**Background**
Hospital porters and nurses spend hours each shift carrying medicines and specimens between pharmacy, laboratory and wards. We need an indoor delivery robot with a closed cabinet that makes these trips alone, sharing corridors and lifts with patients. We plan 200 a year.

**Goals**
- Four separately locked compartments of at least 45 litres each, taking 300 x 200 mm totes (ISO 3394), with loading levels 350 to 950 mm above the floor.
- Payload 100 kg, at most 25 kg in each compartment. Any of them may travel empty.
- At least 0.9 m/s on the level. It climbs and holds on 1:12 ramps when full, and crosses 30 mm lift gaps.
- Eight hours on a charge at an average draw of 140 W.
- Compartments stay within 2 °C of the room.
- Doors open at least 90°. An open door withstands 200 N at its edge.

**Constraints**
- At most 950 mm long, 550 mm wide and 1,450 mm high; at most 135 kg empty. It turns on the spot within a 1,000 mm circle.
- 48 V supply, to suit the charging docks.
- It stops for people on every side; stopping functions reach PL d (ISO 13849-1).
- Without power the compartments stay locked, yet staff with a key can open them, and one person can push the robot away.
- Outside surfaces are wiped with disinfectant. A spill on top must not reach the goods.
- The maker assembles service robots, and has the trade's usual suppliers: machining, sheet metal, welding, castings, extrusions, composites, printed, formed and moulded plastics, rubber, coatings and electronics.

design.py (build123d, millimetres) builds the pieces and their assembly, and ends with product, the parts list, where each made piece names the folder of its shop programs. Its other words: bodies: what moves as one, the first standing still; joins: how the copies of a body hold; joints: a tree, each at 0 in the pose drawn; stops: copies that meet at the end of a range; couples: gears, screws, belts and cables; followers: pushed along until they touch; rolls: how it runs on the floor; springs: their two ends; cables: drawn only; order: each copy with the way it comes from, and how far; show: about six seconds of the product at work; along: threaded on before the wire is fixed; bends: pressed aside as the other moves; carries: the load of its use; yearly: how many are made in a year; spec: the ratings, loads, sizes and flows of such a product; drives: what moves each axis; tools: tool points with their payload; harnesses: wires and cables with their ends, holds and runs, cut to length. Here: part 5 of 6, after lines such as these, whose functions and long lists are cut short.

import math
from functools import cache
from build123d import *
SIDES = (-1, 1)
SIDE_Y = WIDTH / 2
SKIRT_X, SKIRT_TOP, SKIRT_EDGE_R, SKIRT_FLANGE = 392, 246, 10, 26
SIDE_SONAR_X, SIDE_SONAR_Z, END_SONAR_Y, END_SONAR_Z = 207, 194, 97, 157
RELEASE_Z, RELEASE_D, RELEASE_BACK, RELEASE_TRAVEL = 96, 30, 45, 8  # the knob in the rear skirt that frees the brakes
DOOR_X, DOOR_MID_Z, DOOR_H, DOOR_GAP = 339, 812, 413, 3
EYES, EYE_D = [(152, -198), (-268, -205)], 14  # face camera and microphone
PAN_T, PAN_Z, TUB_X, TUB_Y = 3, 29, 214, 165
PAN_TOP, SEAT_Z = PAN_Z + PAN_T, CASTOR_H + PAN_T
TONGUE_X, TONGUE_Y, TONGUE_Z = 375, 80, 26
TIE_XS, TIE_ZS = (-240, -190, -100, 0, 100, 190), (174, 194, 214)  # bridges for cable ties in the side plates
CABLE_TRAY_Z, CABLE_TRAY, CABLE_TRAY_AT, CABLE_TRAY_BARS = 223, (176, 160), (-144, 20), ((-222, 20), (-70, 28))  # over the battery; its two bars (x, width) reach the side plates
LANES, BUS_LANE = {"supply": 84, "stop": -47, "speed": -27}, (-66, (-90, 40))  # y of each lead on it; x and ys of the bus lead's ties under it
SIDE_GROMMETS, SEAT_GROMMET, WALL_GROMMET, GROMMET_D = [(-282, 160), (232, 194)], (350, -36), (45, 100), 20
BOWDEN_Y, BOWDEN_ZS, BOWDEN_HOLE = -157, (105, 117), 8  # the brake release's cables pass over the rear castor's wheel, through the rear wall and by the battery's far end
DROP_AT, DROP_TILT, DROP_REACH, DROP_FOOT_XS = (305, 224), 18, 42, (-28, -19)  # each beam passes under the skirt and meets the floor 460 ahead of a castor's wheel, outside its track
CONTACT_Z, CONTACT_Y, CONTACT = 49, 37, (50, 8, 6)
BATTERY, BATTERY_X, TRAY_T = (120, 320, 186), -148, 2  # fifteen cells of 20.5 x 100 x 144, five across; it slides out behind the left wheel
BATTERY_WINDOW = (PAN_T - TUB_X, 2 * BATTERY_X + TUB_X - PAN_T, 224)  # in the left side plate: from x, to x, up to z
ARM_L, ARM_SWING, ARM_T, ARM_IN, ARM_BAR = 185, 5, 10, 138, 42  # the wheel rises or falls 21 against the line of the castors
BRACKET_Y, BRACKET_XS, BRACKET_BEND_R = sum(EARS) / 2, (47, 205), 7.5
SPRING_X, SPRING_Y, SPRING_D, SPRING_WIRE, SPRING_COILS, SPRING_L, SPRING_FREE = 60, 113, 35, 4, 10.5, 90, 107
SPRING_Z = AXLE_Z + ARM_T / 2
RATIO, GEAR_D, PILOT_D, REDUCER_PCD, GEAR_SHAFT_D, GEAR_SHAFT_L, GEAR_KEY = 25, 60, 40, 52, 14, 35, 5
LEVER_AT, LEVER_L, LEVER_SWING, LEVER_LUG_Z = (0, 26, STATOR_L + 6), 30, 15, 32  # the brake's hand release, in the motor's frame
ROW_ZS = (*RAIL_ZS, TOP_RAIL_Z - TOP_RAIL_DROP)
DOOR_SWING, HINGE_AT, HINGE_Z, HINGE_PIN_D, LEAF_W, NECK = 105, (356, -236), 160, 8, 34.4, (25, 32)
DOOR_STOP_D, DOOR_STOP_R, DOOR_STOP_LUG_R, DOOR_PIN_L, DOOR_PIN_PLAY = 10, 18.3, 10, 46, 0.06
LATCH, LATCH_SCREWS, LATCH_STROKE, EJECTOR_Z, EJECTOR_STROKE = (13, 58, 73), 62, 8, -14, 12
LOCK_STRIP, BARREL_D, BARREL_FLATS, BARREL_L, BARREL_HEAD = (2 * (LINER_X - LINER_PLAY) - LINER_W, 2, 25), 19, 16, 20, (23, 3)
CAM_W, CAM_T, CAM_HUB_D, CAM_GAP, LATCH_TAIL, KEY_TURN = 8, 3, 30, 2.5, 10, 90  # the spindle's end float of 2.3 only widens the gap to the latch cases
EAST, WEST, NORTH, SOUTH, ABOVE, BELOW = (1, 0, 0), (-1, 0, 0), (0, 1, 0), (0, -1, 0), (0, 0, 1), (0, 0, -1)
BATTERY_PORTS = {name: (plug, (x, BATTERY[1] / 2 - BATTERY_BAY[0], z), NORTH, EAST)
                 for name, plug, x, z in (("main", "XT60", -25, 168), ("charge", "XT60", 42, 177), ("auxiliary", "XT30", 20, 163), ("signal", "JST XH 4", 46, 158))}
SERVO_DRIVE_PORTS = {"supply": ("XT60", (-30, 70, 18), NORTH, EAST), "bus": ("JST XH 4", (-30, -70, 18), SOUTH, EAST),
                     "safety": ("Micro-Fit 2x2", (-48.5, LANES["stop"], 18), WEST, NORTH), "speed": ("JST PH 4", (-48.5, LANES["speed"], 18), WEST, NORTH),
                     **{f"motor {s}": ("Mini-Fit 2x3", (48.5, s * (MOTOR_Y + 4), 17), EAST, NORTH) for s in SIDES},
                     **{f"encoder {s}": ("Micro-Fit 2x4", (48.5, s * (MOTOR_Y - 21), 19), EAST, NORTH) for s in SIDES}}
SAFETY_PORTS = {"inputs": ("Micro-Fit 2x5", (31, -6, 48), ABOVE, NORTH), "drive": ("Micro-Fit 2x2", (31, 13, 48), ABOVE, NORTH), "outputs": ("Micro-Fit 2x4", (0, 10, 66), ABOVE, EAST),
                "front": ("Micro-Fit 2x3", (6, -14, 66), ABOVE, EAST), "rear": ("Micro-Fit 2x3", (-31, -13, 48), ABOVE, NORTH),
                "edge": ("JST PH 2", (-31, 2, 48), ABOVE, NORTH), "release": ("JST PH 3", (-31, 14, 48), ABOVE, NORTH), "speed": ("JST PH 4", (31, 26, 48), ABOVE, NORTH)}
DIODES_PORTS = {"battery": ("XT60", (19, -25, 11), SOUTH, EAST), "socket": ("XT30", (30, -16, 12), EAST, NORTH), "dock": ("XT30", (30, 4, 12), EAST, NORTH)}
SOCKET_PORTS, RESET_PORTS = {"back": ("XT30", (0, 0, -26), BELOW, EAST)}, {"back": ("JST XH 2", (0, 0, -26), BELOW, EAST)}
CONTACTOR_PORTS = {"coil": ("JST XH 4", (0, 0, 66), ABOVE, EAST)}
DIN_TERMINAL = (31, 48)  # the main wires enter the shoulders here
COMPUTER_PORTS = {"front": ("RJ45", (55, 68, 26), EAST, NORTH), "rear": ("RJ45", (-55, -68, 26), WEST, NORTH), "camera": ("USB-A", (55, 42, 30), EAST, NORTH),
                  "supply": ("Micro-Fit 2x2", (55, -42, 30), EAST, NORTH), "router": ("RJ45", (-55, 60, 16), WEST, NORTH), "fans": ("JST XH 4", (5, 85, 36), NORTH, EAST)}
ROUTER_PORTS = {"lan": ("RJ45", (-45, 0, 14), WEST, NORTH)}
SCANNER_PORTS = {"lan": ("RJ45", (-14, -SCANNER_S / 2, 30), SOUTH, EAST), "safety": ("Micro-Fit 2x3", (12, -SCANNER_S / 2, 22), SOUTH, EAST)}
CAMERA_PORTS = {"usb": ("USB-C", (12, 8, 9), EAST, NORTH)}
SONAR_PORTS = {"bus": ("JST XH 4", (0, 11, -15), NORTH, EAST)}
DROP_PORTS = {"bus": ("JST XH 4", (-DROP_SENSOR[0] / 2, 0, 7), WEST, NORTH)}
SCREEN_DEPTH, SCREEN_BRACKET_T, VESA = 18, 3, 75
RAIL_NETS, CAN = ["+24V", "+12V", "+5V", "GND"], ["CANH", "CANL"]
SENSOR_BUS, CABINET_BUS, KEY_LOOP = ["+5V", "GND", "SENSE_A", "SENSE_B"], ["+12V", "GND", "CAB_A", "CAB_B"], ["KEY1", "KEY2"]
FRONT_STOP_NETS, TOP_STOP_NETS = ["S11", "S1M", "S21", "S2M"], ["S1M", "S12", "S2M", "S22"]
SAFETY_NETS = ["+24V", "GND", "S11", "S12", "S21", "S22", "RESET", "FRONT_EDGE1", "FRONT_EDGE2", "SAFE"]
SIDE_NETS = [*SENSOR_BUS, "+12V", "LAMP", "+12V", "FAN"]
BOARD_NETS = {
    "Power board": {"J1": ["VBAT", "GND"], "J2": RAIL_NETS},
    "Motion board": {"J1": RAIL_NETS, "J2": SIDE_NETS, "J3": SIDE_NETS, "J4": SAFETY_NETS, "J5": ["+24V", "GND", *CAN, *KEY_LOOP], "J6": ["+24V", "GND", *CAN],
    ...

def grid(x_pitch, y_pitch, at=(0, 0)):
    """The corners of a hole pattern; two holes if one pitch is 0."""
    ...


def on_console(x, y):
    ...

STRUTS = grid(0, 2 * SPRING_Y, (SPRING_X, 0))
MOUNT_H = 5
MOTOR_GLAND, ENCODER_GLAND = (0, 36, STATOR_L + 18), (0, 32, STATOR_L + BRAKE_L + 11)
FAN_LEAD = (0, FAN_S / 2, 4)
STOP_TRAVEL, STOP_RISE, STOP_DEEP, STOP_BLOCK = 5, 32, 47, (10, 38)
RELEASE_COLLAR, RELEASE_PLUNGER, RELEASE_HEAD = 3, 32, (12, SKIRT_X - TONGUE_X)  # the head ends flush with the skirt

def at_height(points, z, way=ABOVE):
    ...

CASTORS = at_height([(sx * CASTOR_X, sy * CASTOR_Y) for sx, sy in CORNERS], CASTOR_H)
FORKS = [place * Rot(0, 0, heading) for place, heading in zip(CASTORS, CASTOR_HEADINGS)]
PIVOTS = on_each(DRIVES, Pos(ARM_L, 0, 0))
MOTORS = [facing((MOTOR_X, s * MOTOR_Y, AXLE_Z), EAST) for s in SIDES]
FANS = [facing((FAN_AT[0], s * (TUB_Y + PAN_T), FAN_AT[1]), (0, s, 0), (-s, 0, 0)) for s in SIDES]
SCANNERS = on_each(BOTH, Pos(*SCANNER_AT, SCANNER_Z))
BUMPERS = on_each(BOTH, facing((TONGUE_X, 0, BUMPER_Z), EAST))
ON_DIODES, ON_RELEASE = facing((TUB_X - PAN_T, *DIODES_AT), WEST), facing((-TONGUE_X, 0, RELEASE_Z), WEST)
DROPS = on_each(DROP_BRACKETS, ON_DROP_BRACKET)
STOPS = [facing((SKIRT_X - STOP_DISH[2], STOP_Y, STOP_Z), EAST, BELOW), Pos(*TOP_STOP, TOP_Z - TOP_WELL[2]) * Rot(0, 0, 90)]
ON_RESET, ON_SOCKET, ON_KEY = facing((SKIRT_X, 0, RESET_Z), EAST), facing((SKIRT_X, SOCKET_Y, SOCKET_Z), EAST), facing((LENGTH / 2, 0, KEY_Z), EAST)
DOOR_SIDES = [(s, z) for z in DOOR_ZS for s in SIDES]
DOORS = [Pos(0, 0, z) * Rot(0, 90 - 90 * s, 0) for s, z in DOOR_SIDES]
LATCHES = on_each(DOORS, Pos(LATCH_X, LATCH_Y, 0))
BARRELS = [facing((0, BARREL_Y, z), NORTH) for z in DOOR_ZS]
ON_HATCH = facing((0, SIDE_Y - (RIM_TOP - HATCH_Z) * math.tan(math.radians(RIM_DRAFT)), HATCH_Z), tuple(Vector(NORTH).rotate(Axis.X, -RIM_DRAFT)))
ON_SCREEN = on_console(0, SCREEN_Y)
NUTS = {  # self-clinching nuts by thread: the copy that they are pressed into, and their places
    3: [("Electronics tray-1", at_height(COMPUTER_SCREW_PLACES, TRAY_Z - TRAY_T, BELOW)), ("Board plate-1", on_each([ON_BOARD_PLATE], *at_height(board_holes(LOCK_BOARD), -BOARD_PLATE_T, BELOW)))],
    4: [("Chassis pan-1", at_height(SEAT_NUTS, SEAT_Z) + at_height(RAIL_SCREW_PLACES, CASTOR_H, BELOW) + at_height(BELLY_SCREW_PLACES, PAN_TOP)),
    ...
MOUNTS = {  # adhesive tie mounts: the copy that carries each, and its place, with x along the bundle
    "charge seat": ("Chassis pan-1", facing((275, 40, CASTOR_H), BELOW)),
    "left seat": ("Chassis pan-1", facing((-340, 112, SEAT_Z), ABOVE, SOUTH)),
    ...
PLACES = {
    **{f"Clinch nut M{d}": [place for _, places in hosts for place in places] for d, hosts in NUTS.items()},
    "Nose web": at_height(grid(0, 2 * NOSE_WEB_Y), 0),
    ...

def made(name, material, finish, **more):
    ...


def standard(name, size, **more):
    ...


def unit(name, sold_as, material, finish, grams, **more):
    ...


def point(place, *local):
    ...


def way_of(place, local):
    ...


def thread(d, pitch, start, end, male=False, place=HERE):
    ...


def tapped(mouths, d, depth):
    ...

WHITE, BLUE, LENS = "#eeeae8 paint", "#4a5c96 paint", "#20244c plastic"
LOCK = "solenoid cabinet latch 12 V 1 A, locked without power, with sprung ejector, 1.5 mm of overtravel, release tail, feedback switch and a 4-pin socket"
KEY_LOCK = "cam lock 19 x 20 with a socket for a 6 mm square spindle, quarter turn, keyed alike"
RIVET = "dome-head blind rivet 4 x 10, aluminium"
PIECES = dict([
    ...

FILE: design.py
    made("Rear liner back", "stainless steel 304", "stainless steel"),
    made("Front liner back", "stainless steel 304", "stainless steel"),
    standard("Liner screw", "ISO7380 M4x10"),
    made("Door skin", "ABS", WHITE),
    made("Door pan", "aluminium 5052-H32", "aluminium"),
    made("Door rib", "aluminium 6063-T6", "aluminium"),
    made("Hinge leaf", "aluminium 6061-T6", "aluminium"),
    standard("Leaf screw", "ISO7380 M4x12"),
    unit("Hinge pin", "headed hinge pin 8 x 46, cold-drawn, yielding at 350 MPa or more, knurled under the head", "stainless steel 304", "stainless steel", 19),
    unit("Door stop pin", "headed pin 10 x 46, knurled under the head", "stainless steel 304", "stainless steel", 30),
    made("Striker", "stainless steel 304", "stainless steel"),
    standard("Striker screw", "ISO7380 M4x8"),
    unit("Latch case", LOCK, "zinc steel", "dark grey paint", 135),
    unit("Latch bolt", LOCK, "steel", "bright steel", 14),
    unit("Latch ejector", LOCK, "steel", "bright steel", 4),
    standard("Latch screw", "ISO7380 M4x20"),
    made("Latch carrier", "aluminium 6063-T6", "aluminium"),
    standard("Carrier screw", "ISO7380 M6x35"),
    made("Release spindle", "mild steel S235", "zinc steel"),
    made("Release cam", "mild steel S235", "zinc steel"),
    unit("Lock barrel", KEY_LOCK, "zinc", "chrome", 21, threads=[thread(BARREL_D, 1, 0, -BARREL_L, male=True)]),
    unit("Lock plug", KEY_LOCK, "zinc", "chrome", 26),
    unit("Lock nut", KEY_LOCK, "zinc steel", "zinc steel", 3.2, threads=[thread(BARREL_D, 1, 0, 3)]),
    made("Front cover", "ABS", WHITE),
    made("Rear cover", "ABS", WHITE),
    made("Cover rib", "ABS", "white plastic"),
    made("Recess rib", "ABS", "white plastic"),
    made("Lower cover boss", "ABS", "white plastic"),
    made("Upper cover boss", "ABS", "white plastic"),
    standard("Cover insert", "INSERT M4x8"),
    standard("Cover screw", "ISO7380 M4x12"),
    made("Far panel", "ABS", WHITE),
    made("Panel pad", "ABS", "white plastic"),
    standard("Panel screw", "ISO10642 M4x16"),
    made("Roof", "ABS", WHITE),
    unit("Roof rivet", RIVET, "aluminium", "aluminium", 0.8, set=True),

    made("Front trim", "ABS", BLUE),
    made("Rear trim", "ABS", BLUE),
    made("Console", "ABS", WHITE),
    made("Console boss", "ABS", "white plastic"),
    made("Console rib", "ABS", "white plastic"),
    standard("Console insert", "INSERT M4x8"),
    standard("Console screw", "ISO10642 M4x10", finish=WHITE),
    unit("Touch computer", "open-frame touch screen computer 9 inch (picture 198 x 112) with sealing flange, 12 V 10 W, RS-485 and Wi-Fi, VESA 75", "aluminium", "#14142e plastic", 620, threads=tapped(at_height(grid(VESA, VESA), -SCREEN_DEPTH, BELOW), 4, 8)),
    made("Screen gasket", "foam", "black rubber"),
    made("Screen bracket", "aluminium 5052-H32", "aluminium"),
    standard("Screen screw", "ISO7380 M4x10"),
    made("Screen pad", "ABS", "white plastic"),
    standard("Screen insert", "INSERT M4x8"),
    standard("Screen bracket screw", "ISO7380 M4x10"),
    unit("Face camera", "camera module with a 14 mm barrel, USB, 5 V", "abs", "black plastic", 6),
    unit("Microphone", "microphone module with a 14 mm barrel, 5 V", "abs", "black plastic", 4),
    unit("Speaker", "waterproof speaker 40 mm with Mylar cone, IP67, 8 ohm, 1 W", "steel", "black plastic", 18),
    unit("Card reader", "RFID card reader module 13.56 MHz, 5 V", "abs", "black plastic", 20),
])


# ---------------------------------------------------------------- bodies, joints and joins
def share(k, count, *pieces):
    """The copies of these pieces that belong to unit k (from 0) of count like units."""
    return [f"{name}-{n + 1}" for name in pieces for each in [len(PLACES[name]) // count] for n in range(k * each, (k + 1) * each)]


def every(*pieces):
    return share(0, 1, *pieces)


def nuts_in(sheet):
    """The self-clinching nuts of a copy, each with its place."""
    return [(f"Clinch nut M{d}-{n + 1}", place) for d, hosts in NUTS.items()
            for n, (host, place) in enumerate((host, place) for host, places in hosts for place in places) if host == sheet]


def joined(how, host, guests):
    return [[guest, host, how] for guest in guests]


def riveted(rivets, *sheets):
    return [join for sheet in sheets for join in joined("stake", sheet, rivets)]


def hinge(name, on, place, axis, **more):
    return {"name": name, "type": "hinge", "on": on, "moves": name, "at": point(place), "axis": list(axis), **more}


def slide(name, place, local, travel, **more):
    return {"name": name, "type": "slide", "on": "chassis", "moves": name, "at": point(place), "axis": way_of(place, local), "range": [0, travel], **more}


HANDS = ("right", "left")
SKIRTS = ("Side skirt-1", "Side skirt-2", "Front skirt-1", "Rear skirt-1")
END_COVERS, SIDE_PLATES = ("Front cover-1", "Rear cover-1"), ["Right side plate-1", "Left side plate-1"]
LINER_BACKS = [f"{end} liner back-{n}" for n in (1, 2) for end in ("Rear", "Front")]
SWING_ARMS = ("Right swing arm-1", "Left swing arm-1")
RAILS = ["Rail-1", "Far rail-1", "Rail-2", "Far rail-2", "Top rail-1", "Far top rail-1"]
bodies, joints, joins, stops, couples, springs, drives, followers, bowden_cables = {"chassis": []}, [], [], [], [], [], [], [], []

# Pulled and turned, the knob holds both brakes off without any power, so that the robot can be pushed away; its switch keeps the drives off meanwhile
bodies["brake release"] = ["Brake release knob-1"]
joints += [slide("brake release", ON_RELEASE, ABOVE, RELEASE_TRAVEL, holds_by=["Brake release-1", "Brake release knob-1"])]

for k, hand in enumerate(HANDS):
    n, arm, wheel, rotor, lever = k + 1, f"{hand} arm", f"{hand} wheel", f"{hand} rotor", f"{hand} brake lever"
    bodies[arm] = [SWING_ARMS[k], f"Castor plate-{n + 2}"] + share(k, 2, "Castor platform", "Platform bolt", "Pivot tube", "Spring lug", "Pivot bush", "Reducer case", "Reducer screw", "Motor stator",
                                                                  "Motor brake", "Motor encoder", "Motor screw", "Bearing housing", "Housing screw", "Bearing outer ring", "Bore circlip")
    bodies[lever] = [f"Brake lever-{n}"]
    bodies[wheel] = share(k, 2, "Reducer output", "Wheel shaft", "Bearing inner ring", "Bearing spacer", "Wheel key", "Wheel hub", "Tyre", "Wheel washer", "Wheel screw")
    bodies[rotor] = share(k, 2, "Motor rotor", "Reducer input")
    joints += [hinge(arm, "chassis", PIVOTS[k] * Pos(0, 0, BRACKET_Y), NORTH, range=[-ARM_SWING, ARM_SWING]),
               hinge(wheel, arm, PLACES["Tyre"][k], NORTH), hinge(rotor, arm, MOTORS[k], EAST), hinge(lever, arm, MOTORS[k] * Pos(*LEVER_AT), SOUTH, range=[0, LEVER_SWING])]
    stops += [{"joint": arm, "at": s * ARM_SWING, "between": [f"Spring lug-{n}", stop]} for s, stop in zip(SIDES, share(k, 2, "Travel stop"))]
    couples += [{"follows": rotor, "drive": wheel, "ratio": SIDES[k] * RATIO, "between": [f"Reducer input-{n}", f"Reducer output-{n}"], "unit": True}]
    couples += [{"follows": lever, "drive": "brake release", "ratio": LEVER_SWING / RELEASE_TRAVEL, "cable": True}]
    lane, level, front = 3 * SIDES[k], BOWDEN_ZS[k], BATTERY_WINDOW[1]
    lug, nipple = (point(MOTORS[k], 0, LEVER_AT[1] + LEVER_L, z) for z in (LEVER_LUG_Z, LEVER_AT[2] - 1.5))
    way = [((RELEASE_BACK - TONGUE_X, lane, RELEASE_Z), EAST), ((lane - TUB_X - 52, BOWDEN_Y / 2, level), SOUTH), ((-TUB_X - 6, BOWDEN_Y, level), EAST), ((front - 10, BOWDEN_Y, level), EAST),
           ((front + 24 - lane, BOWDEN_Y + 48, level + 15), NORTH), ((0, lug[1], lug[2]), EAST)]
    sheath = [*[["chassis", list(at), list(along)] for at, along in way], [arm, lug, list(EAST)]]
    bowden_cables += [{"d": 4, "finish": "black plastic", "through": sheath},
                      {"d": 1.2, "finish": "stainless steel", "through": [["brake release", [RELEASE_PLUNGER - TONGUE_X, lane, RELEASE_Z], list(EAST)], *sheath, [lever, nipple, list(EAST)]]}]
    springs += [{"copy": f"Suspension spring-{n}", "from": ["chassis", [*STRUTS[k], SPRING_Z + SPRING_L]], "to": [arm, [*STRUTS[k], SPRING_Z]]}]
    drives += [{"joint": wheel, "by": [f"Motor stator-{n}", f"Motor rotor-{n}"], "rated": 14, "peak": 30, "speed": 720, "brake": True}]
    joins += joined("weld", SWING_ARMS[k], share(k, 2, "Pivot tube", "Spring lug", "Castor platform"))  # MIG fillets
    joins += joined("press", f"Pivot tube-{n}", share(k, 2, "Pivot bush")) + joined("overmould", f"Wheel hub-{n}", [f"Tyre-{n}"])
    joins += joined("press", f"Wheel shaft-{n}", share(k, 2, "Bearing inner ring", "Wheel key"))  # k6, P9; the outer rings slide into H7, between shoulder and circlip
    joins += joined("glue", f"Spring cap-{n}", share(k, 2, "Travel stop")[1:]) + joined("glue", f"Pivot bracket-{n}", share(k, 2, "Travel stop")[:1])
    joins += joined("clamp", f"Pivot pin-{n}", share(k, 2, "Pin circlip")) + joined("clamp", f"Bearing housing-{n}", [f"Bore circlip-{n}"])
    joins += joined("glue", SKIRTS[k], [f"Side lens-{n}"]) + joined("glue", END_COVERS[k], share(k, 2, "Corner lens", "Lower cover boss", "Upper cover boss", "Cover rib", "Recess rib"))
    joins += joined("glue", SKIRTS[k + 2], share(k, 2, "Skirt block"))
    bodies[f"stop button {n}"] = [f"Stop button head-{n}"]
    joints += [slide(f"stop button {n}", STOPS[k] * Pos(0, 0, STOP_RISE), BELOW, STOP_TRAVEL)]

for k, (side, _) in enumerate(DOOR_SIDES):
    n = k + 1
    swivel, castor, door, latch, ejector = (f"{name} {n}" for name in ("swivel", "castor", "door", "latch", "ejector"))
    bodies |= {swivel: [f"Castor fork-{n}"], castor: [f"Castor wheel-{n}"], latch: [f"Latch bolt-{n}"], ejector: [f"Latch ejector-{n}"],
               door: share(k, 4, "Door skin", "Door pan", "Door rib", "Hinge leaf", "Leaf screw", "Striker", "Striker screw") + [nut for nut, _ in nuts_in(f"Door pan-{n}")]}
    joints += [hinge(swivel, ("chassis", "chassis", "right arm", "left arm")[k], CASTORS[k], ABOVE), hinge(castor, swivel, PLACES["Castor wheel"][k], way_of(FORKS[k], SOUTH)),
               slide(latch, LATCHES[k] * Pos(0, 12, 0), ABOVE, LATCH_STROKE), slide(ejector, PLACES["Latch ejector"][k], BELOW, EJECTOR_STROKE),
               hinge(door, "chassis", DOORS[k] * Pos(*HINGE_AT), (0, 0, side), range=[0, DOOR_SWING], after={latch: LATCH_STROKE}, holds_by=[f"Latch bolt-{n}", f"Striker-{n}"])]
    stops += [{"joint": door, "at": DOOR_SWING, "between": [f"Hinge leaf-{2 * n}", f"Door stop pin-{2 * n}"]}]
    followers += [{"joint": ejector, "between": [f"Latch ejector-{n}", f"Door pan-{n}"], "toward": 1}]
    drives += [{"joint": latch, "by": [f"Latch case-{n}", f"Latch bolt-{n}"], "rated": 5, "peak": 10, "speed": 80}]
    joins += joined("glue", f"Door pan-{n}", share(k, 4, "Door skin", "Door rib")) + joined("glue", f"Door skin-{n}", share(k, 4, "Door rib"))
    joins += joined("weld", f"Liner shell-{n}", [LINER_BACKS[k]]) + joined("weld", f"Upright-{2 - k % 2}", share(k, 4, "Hinge lug"))  # TIG
    joins += joined("glue", "Face plate-1", [f"Door gasket-{n}", f"Liner shell-{n}"])  # the liner's is a bead of silicone, which is cut to draw it
    joins += joined("glue", SKIRTS[k], share(k, 4, "Skirt bracket", "Skirt hanger", "Sonar bezel"))

for k, key in enumerate(("lower key", "upper key")):
    bodies[key] = share(k, 2, "Lock plug", "Release spindle", "Release cam")
    joints += [hinge(key, "chassis", BARRELS[k], SOUTH, range=[0, KEY_TURN], after={f"latch {2 * k + n}": LATCH_STROKE for n in (1, 2)}, holds_by=share(k, 2, "Lock barrel", "Lock plug"))]
    stops += [{"joint": key, "at": KEY_TURN, "between": [f"Release cam-{k + 1}", f"Latch bolt-{2 * k + 2}"]}]
    joins += joined("weld", f"Release spindle-{k + 1}", [f"Release cam-{k + 1}"])

joins += joined("weld", "Chassis pan-1", [*SIDE_PLATES, *every("Nose web", "Ballast plate"), "Floor bar-1", "Battery tray-1"]) + joined("weld", "Battery tray-1", ["Battery keeper-1"])  # MIG stitch welds
joins += [[bar, plate, "weld"] for bar in ("Floor bar-1", "Cable tray-1") for plate in SIDE_PLATES] + joined("weld", "Deck-1", every("Skirt stop"))
joins += joined("press", "Floor bar-1", every("Bracket dowel")) + joined("glue", "Cabinet floor-1", ["Heat shield-1"])
joins += [[nut, sheet, "press"] for sheet in sorted({sheet for hosts in NUTS.values() for sheet, _ in hosts}) for nut, _ in nuts_in(sheet)]
joins += [join for k in range(4) for join in joined("weld", f"Post-{k + 1}", share(k, 4, "Post flange"))]
for k in range(2):  # the cabinet frame is TIG welded
    joins += [[rail, upright, "weld"] for rail in RAILS[k::2] for upright in share(k, 2, "Upright")]
    joins += [[tube, upright, "weld"] for tube in share(k, 2, "Cross tube") for upright in every("Upright")[k::2]]
    joins += [[bearer, rail, "weld"] for bearer in share(k, 2, "Bearer") for rail in RAILS[2 * k:2 * k + 2]] + joined("weld", RAILS[4 + k], every("Roof bearer"))
    joins += riveted(every("Roof rivet")[k::2], "Roof-1", RAILS[4 + k])
joins += joined("weld", "Mullion-1", RAILS[::2]) + joined("weld", "Board plate-1", every("Upright")[::2]) + joined("weld", "Cabinet floor-1", share(0, 2, "Rail", "Bearer"))
joins += joined("weld", "Lock strip-1", RAILS[1::2]) + joined("glue", "Cabinet rim-1", every("Hatch tab")) + joined("glue", "Touch computer-1", ["Screen gasket-1"])
joins += joined("snap", "DIN rail-1", every("Main breaker", "Contactor", "Safety controller"))
joins += [[mount, host, "glue"] for mount, (host, _) in zip(every("Tie mount"), MOUNTS.values())]
joins += [[grommet, host, "snap"] for grommet, host in zip(every("Grommet", "Post grommet"), 2 * SIDE_PLATES + 3 * ["Chassis pan-1"] + ["Post-3", "Post-4", "Post-3", "Post-1"])]
joins += joined("snap", "Chassis pan-1", every("Bowden grommet"))
joins += [join for k, lug in enumerate(every("Hinge lug")[1::2]) for join in joined("press", lug, share(k, 8, "Hinge pin", "Door stop pin"))]
joins += [[nut, RAILS[2 * ROW_ZS.index(point(place)[2]) + 1], "stake"] for nut, place in zip(every("Rivet nut"), PLACES["Rivet nut"])]
joins += [join for k, rail in enumerate(RAILS[::2]) for join in riveted(every("Face rivet")[k::3], "Face plate-1", rail)]
joins += joined("glue", "Far panel-1", every("Panel pad")) + joined("glue", "Roof-1", ["Front trim-1", "Rear trim-1", *every("Console boss", "Console rib")])
joins += joined("glue", "Console-1", [*every("Screen pad"), "Face camera-1", "Microphone-1", "Speaker-1", "Card reader-1"])
# The inserts are melted in
joins += [[insert, boss, "press"] for insert, boss in zip(every("Console insert") + every("Cover insert")[::2] + every("Cover insert")[1::2], every("Console boss", "Lower cover boss", "Upper cover boss"))]
joins += [[insert, block, "press"] for insert, block in zip(every("Skirt insert", "Screen insert"), every("Skirt block") + sorted(2 * every("Screen pad")))]


# ---------------------------------------------------------------- order of assembly
def put(names, way=None, travel=30, **more):
    return {"put": [names] if isinstance(names, str) else list(names), **({"from": list(way), "travel": travel} if way else {}), **more}


def group(name, *steps):
    return {"group": name, "steps": list(steps)}


def against(way):
    return tuple(-v for v in way)


def along_their_axes(fittings):
    by_way = {}
    for name, place in fittings:
        by_way.setdefault(tuple(way_of(place, ABOVE)), []).append(name)
    return [put(names, way) for way, names in by_way.items()]


def mounts_on(*hosts):
    return along_their_axes((name, place) for name, (host, place) in zip(every("Tie mount"), MOUNTS.values()) if host.startswith(hosts))


def with_nuts(sheet):
    return [put(sheet), *along_their_axes(nuts_in(sheet))]


def drive_module(k):
    n, out = k + 1, (0, SIDES[k], 0)
    own = lambda *pieces: share(k, 2, *pieces)
    rings = [own("Bearing outer ring", "Bearing inner ring")[j::2] for j in range(2)]
    return [
        group(f"bracket {n}", *with_nuts(f"Pivot bracket-{n}")),
        group(f"arm {n}", put(SWING_ARMS[k]), put(own("Pivot tube"), against(out), 80), put(own("Spring lug"), against(out)), put(own("Castor platform"), BELOW),
              put(own("Pivot bush")[0], against(out)), put(own("Pivot bush")[1], out),
              put(f"@bracket {n}", BELOW, 80), put(own("Pivot pin"), out, 100), put(own("Pin circlip")[0], against(out), 6), put(own("Pin circlip")[1], out)),
        put(f"@arm {n}", ABOVE, 220), put(own("Bracket screw"), BELOW),
        put(own("Travel stop")[0], WEST, 25), put(own("Guide rod"), ABOVE, 220), put(own("Rod screw"), BELOW), put(own("Suspension spring"), ABOVE, 160),
        group(f"cap {n}", put(own("Spring cap")), put(own("Travel stop")[1], BELOW)), put(f"@cap {n}", ABOVE, 150),
        put(own("Spring nut")[0], ABOVE, 60), put(own("Spring nut")[1], ABOVE, 60),
        group(f"gearmotor {n}", put(own("Reducer case", "Reducer output", "Reducer input")),
              put(own("Motor stator", "Motor rotor", "Motor brake", "Brake lever", "Motor encoder"), EAST, 170), put(own("Motor screw"), EAST, 140)),
        put(f"@gearmotor {n}", path=[[0, -SIDES[k] * (GEAR_SHAFT_L + 1), 0], [0, 0, -130]]), put(own("Reducer screw"), out, 60),
        group(f"cartridge {n}", put(own("Bearing housing")), put(rings[0], out, 60), put(own("Wheel shaft"), against(out), 110), put(own("Bearing spacer")[0], out, 60),
              put(rings[1], out, 60), put(own("Bore circlip"), out, 40), put(own("Bearing spacer")[1], out, 40), put(own("Wheel key"), EAST, 50)),
        put(f"@cartridge {n}", out, 120), put(own("Housing screw"), out, 120)]


def drop_steps(k):
    back = way_of(DROPS[k], ABOVE)
    return [group(f"drop {k + 1}", put(f"Drop bracket-{k + 1}"), put(f"Drop sensor-{k + 1}", back), put(share(k, 4, "Drop sensor screw"), back)), put(f"@drop {k + 1}", ABOVE, 110)]


def key_steps(k):
    own = lambda *pieces: share(k, 2, *pieces)
    return [group(f"spindle {k + 1}", put(own("Release spindle")), put(own("Release cam"), SOUTH, 40)), put(f"@spindle {k + 1}", path=[[0, 10, 0], [18, 0, 0], [0, -20, 0], [62, 0, 0], [0, 470, 0]]),
            put(own("Lock nut"), path=[[0, -5, 0], [0, 0, 40], [0, -30, 0], [80, 0, 0], [0, 60, 0]]), put(own("Lock barrel", "Lock plug"), NORTH, 40)]


def latch_steps(k):
    latches = [step for n, s in enumerate(SIDES, 2 * k) for step in (put(share(n, 4, "Latch case", "Latch bolt", "Latch ejector"), (s, 0, 0)), put(share(n, 4, "Latch screw"), (s, 0, 0)))]
    return [group(f"latches {k + 1}", put(f"Latch carrier-{k + 1}"), *latches), put(f"@latches {k + 1}", SOUTH, 80), put(share(k, 2, "Carrier screw"), SOUTH, 50)]


def wheel_steps(k):
    n, out = k + 1, (0, SIDES[k], 0)
    own = lambda *pieces: share(k, 2, *pieces)
    return [group(f"wheel {n}", put(own("Wheel hub")), put(own("Tyre"), out, 50)), put(f"@wheel {n}", out, 60), put(own("Wheel washer"), out), put(own("Wheel screw"), out)]


def door_steps(k):
    n, out = k + 1, (DOOR_SIDES[k][0], 0, 0)
    own = lambda *pieces: share(k, 4, *pieces)
    return [
        group(f"door {n}", *with_nuts(f"Door pan-{n}"), put(own("Door rib"), SOUTH), put(own("Door skin"), SOUTH), put(own("Hinge leaf"), out, 50),
              put(own("Leaf screw", "Striker"), NORTH), put(own("Striker screw"), NORTH)),
        put(f"@door {n}", SOUTH, 80, aside={f"Latch bolt-{n}": way_of(LATCHES[k], (0, 0, LATCH_STROKE))}), put(own("Hinge pin", "Door stop pin"), ABOVE, DOOR_PIN_L + 1)]


def stop_button(n, out):
    return [put([f"Stop button-{n}", f"Stop button head-{n}"], out), put(f"Stop button nut-{n}", against(out), 50), put(f"Stop button contacts-{n}", against(out), 50)]


def skirt_steps(k, out, *fittings):
    own, inward = lambda *pieces: share(k, 4, *pieces), against(out)
    return [group(f"skirt {k + 1}", put(SKIRTS[k]), put(own("Skirt bracket", "Skirt hanger", "Sonar bezel"), inward, 60), put(own("Sonar"), inward, 60), put(own("Sonar screw"), inward, 60), *fittings),
            put(f"@skirt {k + 1}", out, 80), put(own("Skirt screw", "Hanger screw"), BELOW, 15)]


def end_skirt_steps(k, out, *fittings):
    own, inward = lambda *pieces: share(k, 2, *pieces), against(out)
    return [*skirt_steps(k + 2, out, put(own("Skirt block"), inward, 60), put(own("Skirt insert"), inward, 60), *fittings), put(own("Skirt block screw"), inward, 15)]


def side_lamp(k, out):
    return [put(f"Side lens-{k + 1}", against(out), 50), put(f"Lamp board-{k + 1}", against(out), 50), put(share(k, 6, "Lamp screw"), against(out), 50)]


def end_cover_steps(k, out, *fittings):
    inward = against(out)
    doors = dict.fromkeys(bodies[f"door {2 - k}"] + bodies[f"door {4 - k}"], [0, -DOOR_X, 0])
    return [group(f"end cover {k + 1}", put(END_COVERS[k]), put(share(k, 2, "Lower cover boss", "Upper cover boss", "Corner lens"), inward, 80), put(share(k, 2, "Cover insert"), inward),
                  put(share(k + 1, 3, "Lamp board"), inward, 80), put(share(k + 1, 3, "Lamp screw"), inward, 80), put(share(k, 2, "Cover rib", "Recess rib"), inward, 80), *fittings),
            put(f"@end cover {k + 1}", out, 100), put(share(k, 2, "Cover screw"), path=[[40 * inward[0], 0, 0], [0, -380, 0]], aside=doors)]


GROMMETS = every("Grommet")
order = [
    *with_nuts("Chassis pan-1"), put(["Battery tray-1", "Floor bar-1"], ABOVE, 110), put("Battery keeper-1", ABOVE, 110), put(every("Nose web"), BELOW, 110), *[put(plate, BELOW, 110) for plate in every("Ballast plate")[::-1]],
    *[step for plate, hand in zip(SIDE_PLATES, HANDS) for step in (group(f"{hand} plate", *with_nuts(plate)), put(f"@{hand} plate", ABOVE, 110))],
    put("Cable tray-1", ABOVE), put(every("Bracket dowel"), ABOVE, 220),
    put(GROMMETS[0:4:2], SOUTH), put(GROMMETS[1:4:2], NORTH), put(GROMMETS[4:6], ABOVE), put(GROMMETS[6], EAST), put(every("Bowden grommet"), WEST), *mounts_on("Chassis pan", "Left side plate"),
    put("Charge diodes-1", WEST), put(every("Diode screw"), WEST), put(["Brake release-1", "Brake release knob-1"], WEST, 60), put("Switch nut-3", EAST, 50),
    *drive_module(0), *drive_module(1), put("Belly plate-1", BELOW), put(every("Belly screw"), BELOW),
    *[put(share(k, 4, "Castor plate", "Castor fork", "Castor wheel"), BELOW, 110) for k in range(4)],
    *[put(every("Castor bolt")[k::2], path=[[0, 0, -17], [0, 30 * s, 0], [-150, 0, 0]]) for k, s in enumerate(SIDES)],  # from behind, over the ballast
    *[put(every("Platform bolt")[k::2], path=[[0, 0, -17], [0, 60 * s, 0]]) for k, s in enumerate(SIDES)], put(every("Castor nut"), ABOVE),
    group("shelf", *with_nuts("Drive shelf-1"), put("Servo drive-1", ABOVE), put(every("Drive screw"), ABOVE, 50)), put("@shelf", path=[[-177, 0, 0], [0, 360, 0]]),
    *[put(names, (0, s, 0), 90) for k, s in enumerate(SIDES) for names in ([*share(k, 2, "Shelf screw"), f"Fan-{k + 1}"], share(k, 2, "Fan screw"))],
    put("DIN rail-1", ABOVE, 110), put(every("Rail screw", "Main breaker", "Contactor", "Safety controller"), ABOVE, 110),
    group("camera", put("Camera bracket-1"), put("Depth camera-1", EAST), put(share(0, 2, "Camera screw"), WEST)), put("@camera", ABOVE), put(share(1, 2, "Camera screw"), ABOVE, 60),
    *[step for k in range(4) for step in drop_steps(k)],
    put(every("Standoff")[:8], ABOVE, 110), put(["Motion board-1", "Power board-1"], ABOVE, 110), put(every("Drop bracket screw") + every("Board screw")[:8], ABOVE, 110),
    group("contacts", put("Contact block-1"), put(every("Contact sleeve"), WEST), put(every("Charging contact"), EAST), put(every("Contact screw"), WEST)), put("@contacts", EAST),
    put("Bumper strip-1", EAST), put("Bumper strip-2", WEST), put(every("Block screw") + share(0, 2, "Bumper screw"), WEST), put(share(1, 2, "Bumper screw"), EAST, 20),
    *[group(f"post {k + 1}", put(f"Post-{k + 1}"), put(f"Post flange-{2 * k + 1}", BELOW), put(f"Post flange-{2 * k + 2}", ABOVE)) for k in range(4)],
    *[group(f"scanner {k + 1}", put(f"Scanner bracket-{k + 1}"), put(f"Scanner-{k + 1}", ABOVE, 70), put(share(k, 2, "Scanner screw"), BELOW)) for k in range(2)],
    group("deck", *with_nuts("Deck-1"), put(every("Skirt stop"), BELOW), *mounts_on("Deck"), *[put(f"@post {k + 1}", ABOVE) for k in range(4)],
          put(share(0, 2, "Post screw"), BELOW), put(every("Post grommet")[:2], WEST), put(every("Post grommet")[2:], EAST),
          put("@scanner 1", BELOW, 50), put("@scanner 2", BELOW, 50), put(every("Scanner bracket screw"), BELOW, 70)),
    put("@deck", ABOVE, 80), put(every("Deck screw"), BELOW, 200),
    *[group(f"tab {n}", *with_nuts(f"Hatch tab-{n}")) for n in (1, 2)], group("rim", put("Cabinet rim-1"), put("@tab 1", SOUTH), put("@tab 2", SOUTH)),
    put(every("Rim spacer"), ABOVE, 160), put("@rim", ABOVE, 130), put(every("Rim washer"), ABOVE, 130), put(every("Rim screw"), ABOVE, 170),
    group("tray", *with_nuts("Electronics tray-1"), put(every("Computer", "Router"), ABOVE), put(every("Computer screw"), ABOVE, 100)), put("@tray", ABOVE, 130), put(every("Tray screw"), ABOVE, 170),
    group("board plate", *with_nuts("Board plate-1")),
    group("frame", put("Cabinet floor-1"), put(RAILS[:2], ABOVE), put([*every("Upright"), "Mullion-1", *share(0, 2, "Bearer")], ABOVE, 40),
          put(RAILS[2::2], SOUTH, 60), put(RAILS[3::2], NORTH), put(share(0, 2, "Cross tube"), EAST), put("@board plate", EAST), put(share(1, 2, "Cross tube"), WEST),
          put(share(1, 2, "Bearer"), ABOVE, 450), put(every("Roof bearer"), ABOVE), *[put(share(k, 4, "Hinge lug"), (s, 0, 0)) for k, (s, _) in enumerate(DOOR_SIDES)], put(["Lock strip-1", *every("Rivet nut")], NORTH),
          *mounts_on("Cabinet floor", "Cross tube", "Board plate", "Top rail", "Far top rail", "Mullion"), put("Heat shield-1", BELOW)),
    put("@frame", ABOVE), put(share(1, 2, "Post screw"), path=[[0, 0, 45], [0, 400, 0]]),
    put("Face plate-1", SOUTH, 50), put(every("Face rivet", "Door gasket"), SOUTH, 50),
    put(share(2, 3, "Standoff"), EAST, 80), put("Lock board-1", EAST, 80), put(share(2, 3, "Board screw"), EAST, 80),
    *key_steps(0), *key_steps(1), *latch_steps(0), *latch_steps(1), *[step for k in range(4) for step in door_steps(k)],
    group("roof", put("Roof-1"), *mounts_on("Roof")), put("@roof", ABOVE), put(every("Roof rivet"), ABOVE),
    put(["Front trim-1", "Rear trim-1", *every("Console boss", "Console rib")], ABOVE), put(every("Console insert"), ABOVE),
    group("screen", put("Screen bracket-1"), put("Touch computer-1", way_of(ON_SCREEN, ABOVE)), put(every("Screen screw"), way_of(ON_SCREEN, BELOW)), put("Screen gasket-1", way_of(ON_SCREEN, ABOVE))),
    group("console", put("Console-1"), put(["Speaker-1", "Card reader-1", *every("Screen pad")], BELOW, 60), put(every("Screen insert"), way_of(ON_SCREEN, BELOW)),
          put("@screen", way_of(ON_SCREEN, BELOW), 80), put(every("Screen bracket screw"), way_of(ON_SCREEN, BELOW)),
          *[put(name, way_of(on_console(*eye), BELOW), 40) for name, eye in zip(("Face camera-1", "Microphone-1"), EYES)], *stop_button(2, ABOVE)),
    put("@console", ABOVE, 90), put(every("Console screw"), ABOVE),
    *[group(f"liner {k + 1}", put(f"Liner shell-{k + 1}"), put(LINER_BACKS[k], (-s, 0, 0), 300)) for k, (s, _) in enumerate(DOOR_SIDES)],
    *[put(f"@liner {n}", NORTH, 480) for n in range(1, 5)], put(every("Liner screw"), NORTH),
    *end_cover_steps(0, EAST, put("Key switch-1", EAST), put("Switch nut-2", WEST, 80)), *end_cover_steps(1, WEST),
    group("far panel", put("Far panel-1"), put(every("Panel pad"), SOUTH)), put("@far panel", NORTH), put(every("Panel screw"), NORTH),
    group("hatch", put("Service hatch-1"), put(every("Fan")[2:], SOUTH), put(every("Vent screw"), way_of(ON_HATCH, ABOVE)), put(every("Vent nut"), way_of(ON_HATCH, BELOW))),
    put("@hatch", NORTH, 40), put(every("Hatch screw"), way_of(ON_HATCH, ABOVE)),
    *wheel_steps(0), *wheel_steps(1), put("Battery-1", NORTH, 420), put("Battery gate-1", NORTH, 90), put(every("Gate screw", "Battery screw"), NORTH, 90),
    *end_skirt_steps(0, EAST, *stop_button(1, EAST), put(["Reset button-1", "Charging socket-1"], EAST), put(["Switch nut-1", "Socket nut-1"], WEST, 60)), *end_skirt_steps(1, WEST),
    *skirt_steps(0, SOUTH, *side_lamp(0, SOUTH)), *skirt_steps(1, NORTH, *side_lamp(1, NORTH)),
]


# ---------------------------------------------------------------- free lengths of wire from end to hold and from hold to hold, in the order of the runs
FREE_LENGTHS = {
    "Drive supply": [160, 205, 152, 140, 180],
    "Breaker link": [71],
    "Contactor link": [75],
    "Auxiliary supply": [260, 175],
    "Charging": [130, 105, 95, 235],
    "Charging inlets": [115, 145, 130, 165, 130],
    "Board link": [75],
    "Safety": [105, 95, 105, 200, 160],
    "Safe torque off": [65, 152, 100],
    "Safe speed": [75, 152, 95],
    "Front field": [180, 150, 148, 110, 93, 105],
    "Rear field": [105],
    "Release switch": [165],
    "Coils": [125, 75],
    "CAN bus": [195, 110, 105, 120, 135, 160],
    "Right side": [180, 95, 110, 105, 95, 115, 115, 195, 130, 145, 180, 160, 115, 150, 85],
    "Left side": [275, 95, 110, 125, 57, 108, 115, 195, 130, 145, 180, 170, 115, 150, 85],
    "Front panel": [90, 170, 150],
    "Front edge": [200],
    "Rear edge": [235],
    "Right motor": [105],
    "Left motor": [105],
    "Right encoder": [135],
    "Left encoder": [135],
    "Computer supply": [125, 275],
    "Rear scanner": [85, 280],
    "Vent": [205, 205],
    "Front scanner": [85, 290],
    "Depth camera": [145, 350],
    "Router": [160],
    "Trunk": [110, 260, 165, 355, 90],
    "Key": [85, 355, 92],
    "Latches": [85, 200, 160, 95, 95, 195, 83, 132, 215, 175, 115, 175, 115],
    "Corner lamps": [85, 220, 210, 210, 210, 210, 340, 245, 220, 190, 220, 120],
    "Console": [90, 176, 232, 240, 228, 168],
    "Face camera": [90, 135],
    "Microphone": [125, 190],
    "Speaker": [160, 255],
    "Card reader": [135, 160],
}


# ---------------------------------------------------------------- wiring
# Rails, each with its fuse or breaker
#   48 V, 20 A   battery > main breaker > two contactors in series > servo drive; 11 A rated for both motors
#   48 V, 5 A    the battery's fused auxiliary output > power board, 2.7 A in use. The key switch wakes the battery
#   54 V, 12 A   dock contacts and socket, each through its own diode > the battery's fused charging port. Neither the battery nor the other inlet can make one live
#   24 V, 5 A    power board > motion board > computer, router and the hatch's fans 1.9 A, safety controller with scanners and coils 0.8 A, the drive's logic and the brakes 0.7 A
#   12 V, 3.5 A  power board > motion board > fans and side lamps 0.44 A, and up the trunk to the lock board > one latch at a time, corner lamps, touch computer 2.2 A
#   5 V, 1 A     power board > motion board > sonars and drop sensors, 0.44 A
# Loads
#   motors, brakes, encoders      servo drive, by the motor and encoder leads; commands over CAN from the motion board
#   stop buttons, reset           safety controller, on two channels, through the motion and lock boards
#   scanners' OSSD pairs          safety controller, by the field leads
#   safe speed                    the drive watches both safety encoders, and tells the safety controller of under 0.1 m/s on two pulse-tested channels, by a lead of their own.
#                                 Only both together allow the short docking fields; if they differ, the robot stops
#   edges, brake release switch   safety controller, each on an input of its own
#   safe stop and torque off      safety controller, on two channels; the drive slows at a monitored 1.5 m/s2, then cuts its power stages and both brake coils, whatever the DC link holds
#   contactor coils               safety controller, by the coil harness, at the end of that ramp
#   sonars, drop sensors, fans    motion board, by the side harnesses
#   the hatch's fans              computer, by the vent harness
#   latches and their switches    lock board, by the latch harness
COLOURS = {"GND": "black", "0V": "black", "+24V": "orange", "+12V": "yellow", "+5V": "red", "VBAT": "red", "48V": "red", "CHARGE": "red", "CANH": "white", "CANL": "blue",
           "SENSE_A": "green", "SENSE_B": "white", "CAB_A": "green", "CAB_B": "white", "LAMP": "blue", "FAN": "violet", "U": "brown", "V": "black", "PE": "green-yellow"}
MAINS, CHARGE, FEED, SIGNAL, FINE = "AWG12 silicone", "AWG16 silicone", "AWG18 silicone", "AWG22", "AWG24"
DATA_NETS, DATA_PAIR = [*CAN, *SENSOR_BUS[2:], *CABINET_BUS[2:]], {"kind": "2x0.14 twisted pair", "d": 2.4}


def nearest(piece, at):
    n = min(range(len(PLACES[piece])), key=lambda k: (PLACES[piece][k].position - Vector(at)).length)
    return f"{piece}-{n + 1}", PLACES[piece][n]


def on_board(board, ref, **more):
    return {"board": board, "ref": ref, **more}, BOARD_NETS[board.split("-")[0]][ref]


def on_unit(copy, place, port, nets, **more):
    by, at, out, row = port
    return {"on": copy, "by": by, "at": point(place, *at), "out": way_of(place, out), "row": way_of(place, row), **more}, nets


def on_only(piece, port, nets, **more):
    return on_unit(f"{piece}-1", PLACES[piece][0], port, nets, **more)


def on_battery(port, nets, **more):
    return on_only("Battery", BATTERY_PORTS[port], nets, after="Battery screw-2", **more)


def din_terminal(piece, k, side):
    return on_unit(f"{piece}-{k + 1}", PLACES[piece][k], ("ferrule", (side * DIN_TERMINAL[0], 0, DIN_TERMINAL[1]), ABOVE, NORTH), ["48V"])


def stop_terminals(k, nets):
    return {name: on_unit(f"Stop button contacts-{k + 1}", STOPS[k], ("ferrule", (0, s * STOP_BLOCK[1] / 2, 8 - STOP_DEEP), (0, s, 0), EAST), nets[n::2], pitch=STOP_BLOCK[0])
            for n, (name, s) in enumerate((("stop in", 1), ("stop out", -1)))}


def bridges(side, row, xs, clear=-4):
    """Ties on a side plate; clear is how far the bundle's middle stands off it, inward if negative."""
    y = side * (TUB_Y + clear + (PAN_T if clear > 0 else 0))
    return {f"tie {x}": {"tie": SIDE_PLATES[SIDES.index(side)], "at": [x, y, TIE_ZS[row]], "along": list(EAST)} for x in xs}


def on_tray(lane, clear):
    """A lead's two ties on the cable tray."""
    return {f"{lane} {end}": {"tie": "Cable tray-1", "at": [x, LANES[lane], CABLE_TRAY_Z + TRAY_T + clear], "along": list(EAST)} for end, (x, _) in zip(("rear", "front"), CABLE_TRAY_BARS)}


def mounted(*names, clear=3.5, **more):
    return {name: {"tie": f"Tie mount-{list(MOUNTS).index(name) + 1}", "at": point(MOUNTS[name][1], 0, 0, MOUNT_H + clear), "along": way_of(MOUNTS[name][1], EAST), **more} for name in names}


def harness(name, after, ends, holds, runs, links=(), cables=(), cover=None, covered=1):
    """A link (from, to, wire, amps by net[, first pin]) takes each net of its second end from its first; a bus goes as a twisted pair. The cover is on so many of the first runs."""
    lengths, wires, cables = iter(FREE_LENGTHS.get(name, ())), [], list(cables)
    for a, b, size, amps, *first in links:
        cores = [[net, str(ends[a][1].index(net, *first) + 1), str(n + 1), COLOURS.get(net, "grey"), amps.get(net, 0.05)] for n, net in enumerate(ends[b][1]) if net in ends[a][1]]
        wires += [[net, f"{a}.{start}", f"{b}.{end}", f"{size} {colour}", load] for net, start, end, colour, load in cores if net not in DATA_NETS]
        if pair := [core for core in cores if core[0] in DATA_NETS]:
            cables.append({**DATA_PAIR, "from": a, "to": b, "cores": pair})
    laid = [[part for stop in run[:-1] for part in ([stop, next(lengths, 0)] if isinstance(stop, str) else [list(stop)])] + run[-1:] for run in runs]
    if cover:
        laid[:covered] = [{"via": run, "cover": cover} for run in laid[:covered]]
    return {"name": name, "after": after, "ends": {key: end for key, (end, _) in ends.items()}, "holds": holds, "runs": laid, "wires": wires, "cables": cables}


def lead(name, after, start, end, way, size=None, amps=None, holds=None, cover=None, **cable):
    """A harness with two ends."""
    return harness(name, after, {"a": start, "b": end}, holds or {}, [["a", *way, "b"]], [("a", "b", size, amps or {})] if size else [], [{"from": "a", "to": "b", **cable}] if cable else [], cover)


def side_harness(k):
    s, seat = SIDES[k], f"{HANDS[k]} seat"
    sonar = lambda x, y: on_unit(*nearest("Sonar", (x, s * y, END_SONAR_Z)), SONAR_PORTS["bus"], SENSOR_BUS)
    drop = lambda x: on_unit(*nearest("Drop sensor", (x, s * DROP_AT[1], SEAT_Z)), DROP_PORTS["bus"], SENSOR_BUS)
    inward, outward = ([(x, s * (TUB_Y + y), z) for y in (-12, 14)][::end] for end, (x, z) in zip(SIDES, SIDE_GROMMETS))
    ends = {"board": on_board("Motion board-1", f"J{k + 2}"), "front drop": drop(SKIRT_X), "front sonar": sonar(SKIRT_X, END_SONAR_Y), "first sonar": sonar(SIDE_SONAR_X, SIDE_Y),
            "second sonar": sonar(-SIDE_SONAR_X, SIDE_Y), "rear drop": drop(-SKIRT_X), "rear sonar": sonar(-SKIRT_X, END_SONAR_Y), "lamp": on_board(f"Lamp board-{k + 1}", "J1"),
            "fan": on_unit(f"Fan-{k + 1}", FANS[k], ("lead", FAN_LEAD, NORTH, EAST), SIDE_NETS[6:])}
    ties = bridges(s, 1, (190, 100, 0), 3.5) | bridges(s, 2, [-240], 3.5)
    beside_battery = mounted("window front", "window rear", clear=2.5) if s > 0 else bridges(s, 1, (-100, -190), 3)
    runs = [["board", (250, s * 122, 197), *outward, (212, s * 184, 194), "tie 190", "tie 100", (55, s * 172, 208), "tie 0", *beside_battery, (-200, s * 208, 225), "second sonar"],
            ["second sonar", (-214, s * 208, 226), (-222, s * 182, 216), "tie -240", *inward, seat, (-348, s * 75, 162), (-362, s * 82, 195), "rear sonar"],
            ["tie -240", (-262, s * 195, 195), (-275, s * 222, 158), "rear drop"], ["tie 190", (225, s * 195, 178), (268, s * 222, 160), "front drop"],
            ["board", (335, s * 70, 195), (362, s * 85, 197), "front sonar"], ["tie 190", (205, s * 205, 222), "first sonar"],
            ["tie 100", (20, s * 195, 212), "lamp"], ["tie 190", (140, s * 176, 185), "fan"]]
    chains = (["board", "front sonar"], ["board", "front drop", "first sonar", "second sonar", "rear drop", "rear sonar"])
    links = [(a, b, FINE, {"+5V": 0.2, "GND": 0.2}) for chain in chains for a, b in zip(chain, chain[1:])]
    links += [("board", "lamp", FINE, {"+12V": 0.08, "LAMP": 0.08}), ("board", "fan", FINE, {"+12V": 0.14, "FAN": 0.14}, 6)]
    return harness(f"{HANDS[k].capitalize()} side", CHASSIS_WIRED, ends, ties | beside_battery | mounted(seat, clear=2.5), runs, links, cover="tape")

# The chassis' harnesses are tied to the open chassis. The deck's own are tied under it on the bench, and plug into the chassis at its two ends
CHASSIS_WIRED, DECK_WIRED, DECK_ON, TRAY_IN, CABINET_WIRED = "Bumper screw-4", "Scanner bracket screw-4", "Deck screw-8", "Tray screw-4", "Door stop pin-8"
DRIVE_AMPS, CHARGE_NETS, COIL_NETS = {"48V": 11, "0V": 11}, ["CHARGE", "0V"], [[f"K{n}_{pin}" for pin in ("A1", "A2", "21", "22")] for n in (1, 2)]
CHARGE_AMPS = dict.fromkeys([*CHARGE_NETS, "SOCKET", "DOCK"], 10)
MOTOR_NETS, ENCODER_NETS = ["U", "V", "W", "PE", "BRAKE1", "BRAKE2"], ["+5V", "GND", "SIN", "REF_SIN", "COS", "REF_COS", "DATA", "NOT_DATA"]
PATCH = {"kind": "Cat6 slim patch cable", "d": 3.8, "amps": 0.2}
USB_NETS = ["+5V", "DM", "DP", "GND"]
USB_CABLE = {"kind": "4x0.08 screened USB cable", "d": 3.3, "cores": [[net, str(n + 1), str(n + 1), colour, 0.2] for n, (net, colour) in enumerate(zip(USB_NETS, ("red", "white", "green", "black")))]}
TORQUE_NETS, SPEED_NETS = ([f"{name}1", f"{name}1_RETURN", f"{name}2_RETURN", f"{name}2"] for name in ("STOP", "SLOW"))
RELEASE_NETS, VENT_NETS = ["RELEASE_TEST", "BRAKES_ON", "BRAKES_OFF"], ["VENT_12V", "GND"]
BUS_TIES = {f"tray {y}": {"tie": "Cable tray-1", "at": [BUS_LANE[0], y, CABLE_TRAY_Z - 2.5], "along": list(NORTH)} for y in BUS_LANE[1]}
FIELD_WAY = ["field front", "field middle", "field drive", "field battery", "field rear"]
SAFETY_TIES = bridges(-1, 0, (190, 100, 0, -190), -4)
LATCH_WAY = ["latch plate", "latch tube", "latch rail", "latch loft", "latch middle", "upper latches", "between latches", "lower latches"]
LAMP_WAY = ["lamp plate", "lamp tube", "lamp front rail", "lamp middle rail", "lamp rear rail", "lamp rear left", "lamp rear right", "lamp right"]

harnesses = [
    harness("Drive supply", CHASSIS_WIRED,
            {"battery": on_battery("main", ["VBAT", "0V"]), "breaker": (din_terminal("Main breaker", 0, 1)[0], ["VBAT"]),
             "contactor": din_terminal("Contactor", 1, -1), "drive": on_only("Servo drive", SERVO_DRIVE_PORTS["supply"], ["48V", "0V"])},
            on_tray("supply", 4.8),
            [["battery", (-195, 152, 198), (-240, 135, 208), "breaker"],
             ["battery", (-190, 155, 208), (-238, 150, 214), (-268, 112, 227), "supply rear", "supply front", (-36, 102, 226), (-16, 126, 200), "drive"],
             ["contactor", (-312, 12, 224), (-275, 70, 229), "supply rear"]],
            [("battery", "breaker", MAINS, {"VBAT": 11}), ("battery", "drive", MAINS, DRIVE_AMPS), ("contactor", "drive", MAINS, DRIVE_AMPS)]),
    lead("Breaker link", CHASSIS_WIRED, din_terminal("Main breaker", 0, -1), din_terminal("Contactor", 0, -1), [(-316, 65, 208)], MAINS, DRIVE_AMPS),
    lead("Contactor link", CHASSIS_WIRED, din_terminal("Contactor", 0, 1), din_terminal("Contactor", 1, 1), [(-253, 22, 208)], MAINS, DRIVE_AMPS),
    lead("Auxiliary supply", CHASSIS_WIRED, on_battery("auxiliary", ["VBAT", "GND"]), on_board("Power board-1", "J1"),
         [(-105, 152, 197), (-50, 158, 204), (55, 158, 205), "tie 100", (205, 125, 197)], FEED, {"VBAT": 2.7, "GND": 2.7}, bridges(1, 1, [100], -3.5)),
    lead("Charging", CHASSIS_WIRED, on_battery("charge", CHARGE_NETS, keyed="black housing with pins; the drive's is yellow, with sockets"), on_only("Charge diodes", DIODES_PORTS["battery"], CHARGE_NETS),
         [(-85, 142, 210), (-40, 152, 182), "tie 0", "tie 100", "tie 190", (212, 125, 172), (200, 20, 180)], CHARGE, CHARGE_AMPS, bridges(1, 0, (0, 100, 190), -4)),
    harness("Charging inlets", CHASSIS_WIRED,
            {"socket diode": on_only("Charge diodes", DIODES_PORTS["socket"], ["SOCKET", "0V"]), "socket": on_unit("Charging socket-1", ON_SOCKET, SOCKET_PORTS["back"], ["SOCKET", "0V"]),
             "dock diode": on_only("Charge diodes", DIODES_PORTS["dock"], ["DOCK", "0V"], keyed="black housing; both inputs are alike"),
             **{name: on_unit(f"Contact screw-{k + 1}", PLACES["Contact screw"][k], ("ring M4", (0, 0, 0), SOUTH, ABOVE), [net]) for k, (name, net) in enumerate((("plus", "DOCK"), ("minus", "0V")))}},
            mounted("charge seat", clear=4),
            [["socket diode", (197, 38, 102), (228, WALL_GROMMET[0], WALL_GROMMET[1] + 3), "charge seat", (315, 0, 95), (325, 20, 75), "socket"],
             ["dock diode", (192, 40, 88), (228, WALL_GROMMET[0], WALL_GROMMET[1] - 3), "charge seat"],
             ["charge seat", (345, -10, 108), (362, -CONTACT_Y, 72), "plus"], ["charge seat", (335, 50, 100), (362, CONTACT_Y + 2, 72), "minus"]],
            [(a, b, CHARGE, CHARGE_AMPS) for a, b in (("socket diode", "socket"), ("dock diode", "plus"), ("dock diode", "minus"))]),
    lead("Board link", CHASSIS_WIRED, on_board("Power board-1", "J2"), on_board("Motion board-1", "J1"), [(252, 12, 190)], FEED, {"+24V": 3.4, "+12V": 2.64, "+5V": 0.44, "GND": 6.48}),
    lead("Safety", CHASSIS_WIRED, on_board("Motion board-1", "J4"), on_only("Safety controller", SAFETY_PORTS["inputs"], SAFETY_NETS),
         [(222, -125, 182), *SAFETY_TIES, (-232, -130, 198), (-250, -85, 215)], SIGNAL, {"+24V": 0.8, "GND": 0.8}, SAFETY_TIES, "yellow braid"),
    lead("Safe torque off", CHASSIS_WIRED, on_only("Safety controller", SAFETY_PORTS["drive"], TORQUE_NETS), on_only("Servo drive", SERVO_DRIVE_PORTS["safety"], TORQUE_NETS),
         [(-250, -47, 218), "stop rear", "stop front", (-50, -56, 215), (-66, -54, 192)], FINE, holds=on_tray("stop", 2.5), cover="yellow braid"),
    lead("Safe speed", CHASSIS_WIRED, on_only("Safety controller", SAFETY_PORTS["speed"], SPEED_NETS), on_only("Servo drive", SERVO_DRIVE_PORTS["speed"], SPEED_NETS),
         [(-250, -31, 218), "speed rear", "speed front", (-50, -18, 215), (-62, -20, 192)], FINE, holds=on_tray("speed", 2.5), cover="yellow braid"),
    *[lead(f"{end.capitalize()} field", DECK_WIRED, on_unit(f"Scanner-{k + 1}", SCANNERS[k], SCANNER_PORTS["safety"], nets), on_only("Safety controller", SAFETY_PORTS[end], nets, keyed=f"labelled {end}", after=DECK_ON),
           way, SIGNAL, {"+24V": 0.2, "GND": 0.2}, mounted(*ties, clear=3), "yellow braid")
      for k, (end, way, ties) in enumerate((("front", [(340, 70, 208), (315, 30, 218), *FIELD_WAY, (-262, -74, 230)], FIELD_WAY), ("rear", [(-336, -100, 218)], [])))
      for nets in [["+24V", "GND", *[f"{end.upper()}_{net}" for net in ("OSSD1", "OSSD2", "FIELD1", "FIELD2")]]]],
    lead("Release switch", CHASSIS_WIRED, on_unit("Brake release-1", ON_RELEASE, ("lead", (-7, 0, 7 - RELEASE_BACK), WEST, ABOVE), RELEASE_NETS), on_only("Safety controller", SAFETY_PORTS["release"], RELEASE_NETS),
         [*[(3 - SEAT_GROMMET[0], SEAT_GROMMET[1] + 2, z) for z in (118, 145)], (-330, -38, 202)], FINE),
    harness("Coils", CHASSIS_WIRED,
            {"controller": on_only("Safety controller", SAFETY_PORTS["outputs"], sum(COIL_NETS, [])),
             **{f"K{k + 1}": on_unit(f"Contactor-{k + 1}", place, CONTACTOR_PORTS["coil"], COIL_NETS[k]) for k, place in enumerate(PLACES["Contactor"])}},
            {}, [["controller", (-274, 0, 228), "K1"], ["controller", (-285, -24, 222), "K2"]], [("controller", name, FINE, {}) for name in ("K1", "K2")]),
    harness("CAN bus", CHASSIS_WIRED,
            {"board": on_board("Motion board-1", "J5"), "drive": on_only("Servo drive", SERVO_DRIVE_PORTS["bus"], ["+24V", "GND", *CAN]), "battery": on_battery("signal", CAN + KEY_LOOP)},
            bridges(-1, 1, (100, 0), -3.5) | BUS_TIES,
            [["board", (205, -95, 190), (150, -150, 194), "tie 100", (55, -160, 206), "tie 0", (-18, -130, 184), "drive"],
             ["tie 0", (-50, -140, 208), *BUS_TIES, (-62, 115, 200), (-84, 142, 190), "battery"]],
            [("board", "drive", SIGNAL, {"+24V": 0.7, "GND": 0.7}), ("board", "battery", FINE, {})], cover="tape", covered=2),
    *[side_harness(k) for k in range(2)],
    harness("Front panel", CHASSIS_WIRED,
            {"board": on_board("Motion board-1", "J8"), **stop_terminals(0, FRONT_STOP_NETS), "reset": on_unit("Reset button-1", ON_RESET, RESET_PORTS["back"], ["+24V", "RESET"], keyed="blue housing")},
            {}, [["board", (330, -120, 190), "stop in"], ["board", (312, -150, 195), (318, -208, 192), "stop out"], ["board", (330, -50, 210), "reset"]],
            [("board", name, SIGNAL, {}) for name in ("stop in", "stop out", "reset")]),
    *[lead(f"{name} edge", CHASSIS_WIRED, on_unit(f"Bumper strip-{k + 1}", BUMPERS[k], ("lead", (0, 0, -PAN_T - 2), BELOW, EAST), end[1]), end,
           [(s * 350, -12, 55), *[(s * SEAT_GROMMET[0], SEAT_GROMMET[1], z) for z in (115, 145)], top], FINE)
      for k, (name, s, end, top) in enumerate((("Front", 1, on_board("Motion board-1", "J9"), (338, -36, 175)), ("Rear", -1, on_only("Safety controller", SAFETY_PORTS["edge"], ["REAR_EDGE1", "REAR_EDGE2"]), (-332, -52, 202))))],
    *[lead(f"{hand.capitalize()} motor", CHASSIS_WIRED, on_unit(f"Motor brake-{k + 1}", MOTORS[k], ("lead", MOTOR_GLAND, NORTH, EAST), MOTOR_NETS, pitch=1.5),
           on_only("Servo drive", SERVO_DRIVE_PORTS[f"motor {SIDES[k]}"], MOTOR_NETS), [(120, SIDES[k] * 54, 168)], FEED, dict.fromkeys("UVW", 5.5), cover="orange braid") for k, hand in enumerate(HANDS)],
    *[lead(f"{hand.capitalize()} encoder", CHASSIS_WIRED, on_unit(f"Motor encoder-{k + 1}", MOTORS[k], ("lead", ENCODER_GLAND, NORTH, EAST), ENCODER_NETS),
           on_only("Servo drive", SERVO_DRIVE_PORTS[f"encoder {SIDES[k]}"], ENCODER_NETS), [(140, SIDES[k] * 35, 170)], kind="8x0.14 screened cable", d=5,
           cores=[[net, str(n + 1), str(n + 1), colour, 0.1] for n, (net, colour) in enumerate(zip(ENCODER_NETS, "red black white brown green yellow grey pink".split()))]) for k, hand in enumerate(HANDS)],
    lead("Computer supply", DECK_WIRED, on_board("Motion board-1", "J6", after=DECK_ON), on_only("Computer", COMPUTER_PORTS["supply"], ["+24V", "GND", *CAN], after=TRAY_IN),
         [(195, -36, 205), "computer deck", (178, -110, 245), (178, -113, 300), (155, -114, 324), (110, -60, 318)], SIGNAL, {"+24V": 1.9, "GND": 1.9}, mounted("computer deck", clear=2.8), "braid"),
    lead("Rear scanner", DECK_WIRED, on_unit("Scanner-2", SCANNERS[1], SCANNER_PORTS["lan"], []), on_only("Computer", COMPUTER_PORTS["rear"], [], after=TRAY_IN),
         [(-303, -106, 220), "rear scanner deck", (-200, -112, 230), (-178, -120, 255), (-180, -122, 298), (-155, -122, 322), (-118, -85, 306)], holds=mounted("rear scanner deck", clear=2.3), **PATCH),
    lead("Front scanner", DECK_WIRED, on_unit("Scanner-1", SCANNERS[0], SCANNER_PORTS["lan"], []), on_only("Computer", COMPUTER_PORTS["front"], [], after=TRAY_IN),
         [(303, 106, 220), "scanner deck", (205, 120, 222), (184, 126, 250), (182, 125, 295), (155, 124, 320), (110, 85, 306)], holds=mounted("scanner deck", clear=2.3), **PATCH),
    lead("Depth camera", DECK_WIRED, on_only("Depth camera", CAMERA_PORTS["usb"], [], after=DECK_ON), on_only("Computer", COMPUTER_PORTS["camera"], [], after=TRAY_IN),
         [(368, 56, 190), (335, 66, 226), "camera deck", (200, 98, 222), (180, 111, 250), (180, 113, 297), (155, 114, 324), (115, 62, 316)], holds=mounted("camera deck", clear=2.3), kind="USB cable", d=3.6, amps=0.4),
    lead("Router", TRAY_IN, on_only("Computer", COMPUTER_PORTS["router"], []), on_only("Router", ROUTER_PORTS["lan"], []), [(-128, 110, 295)], **PATCH),
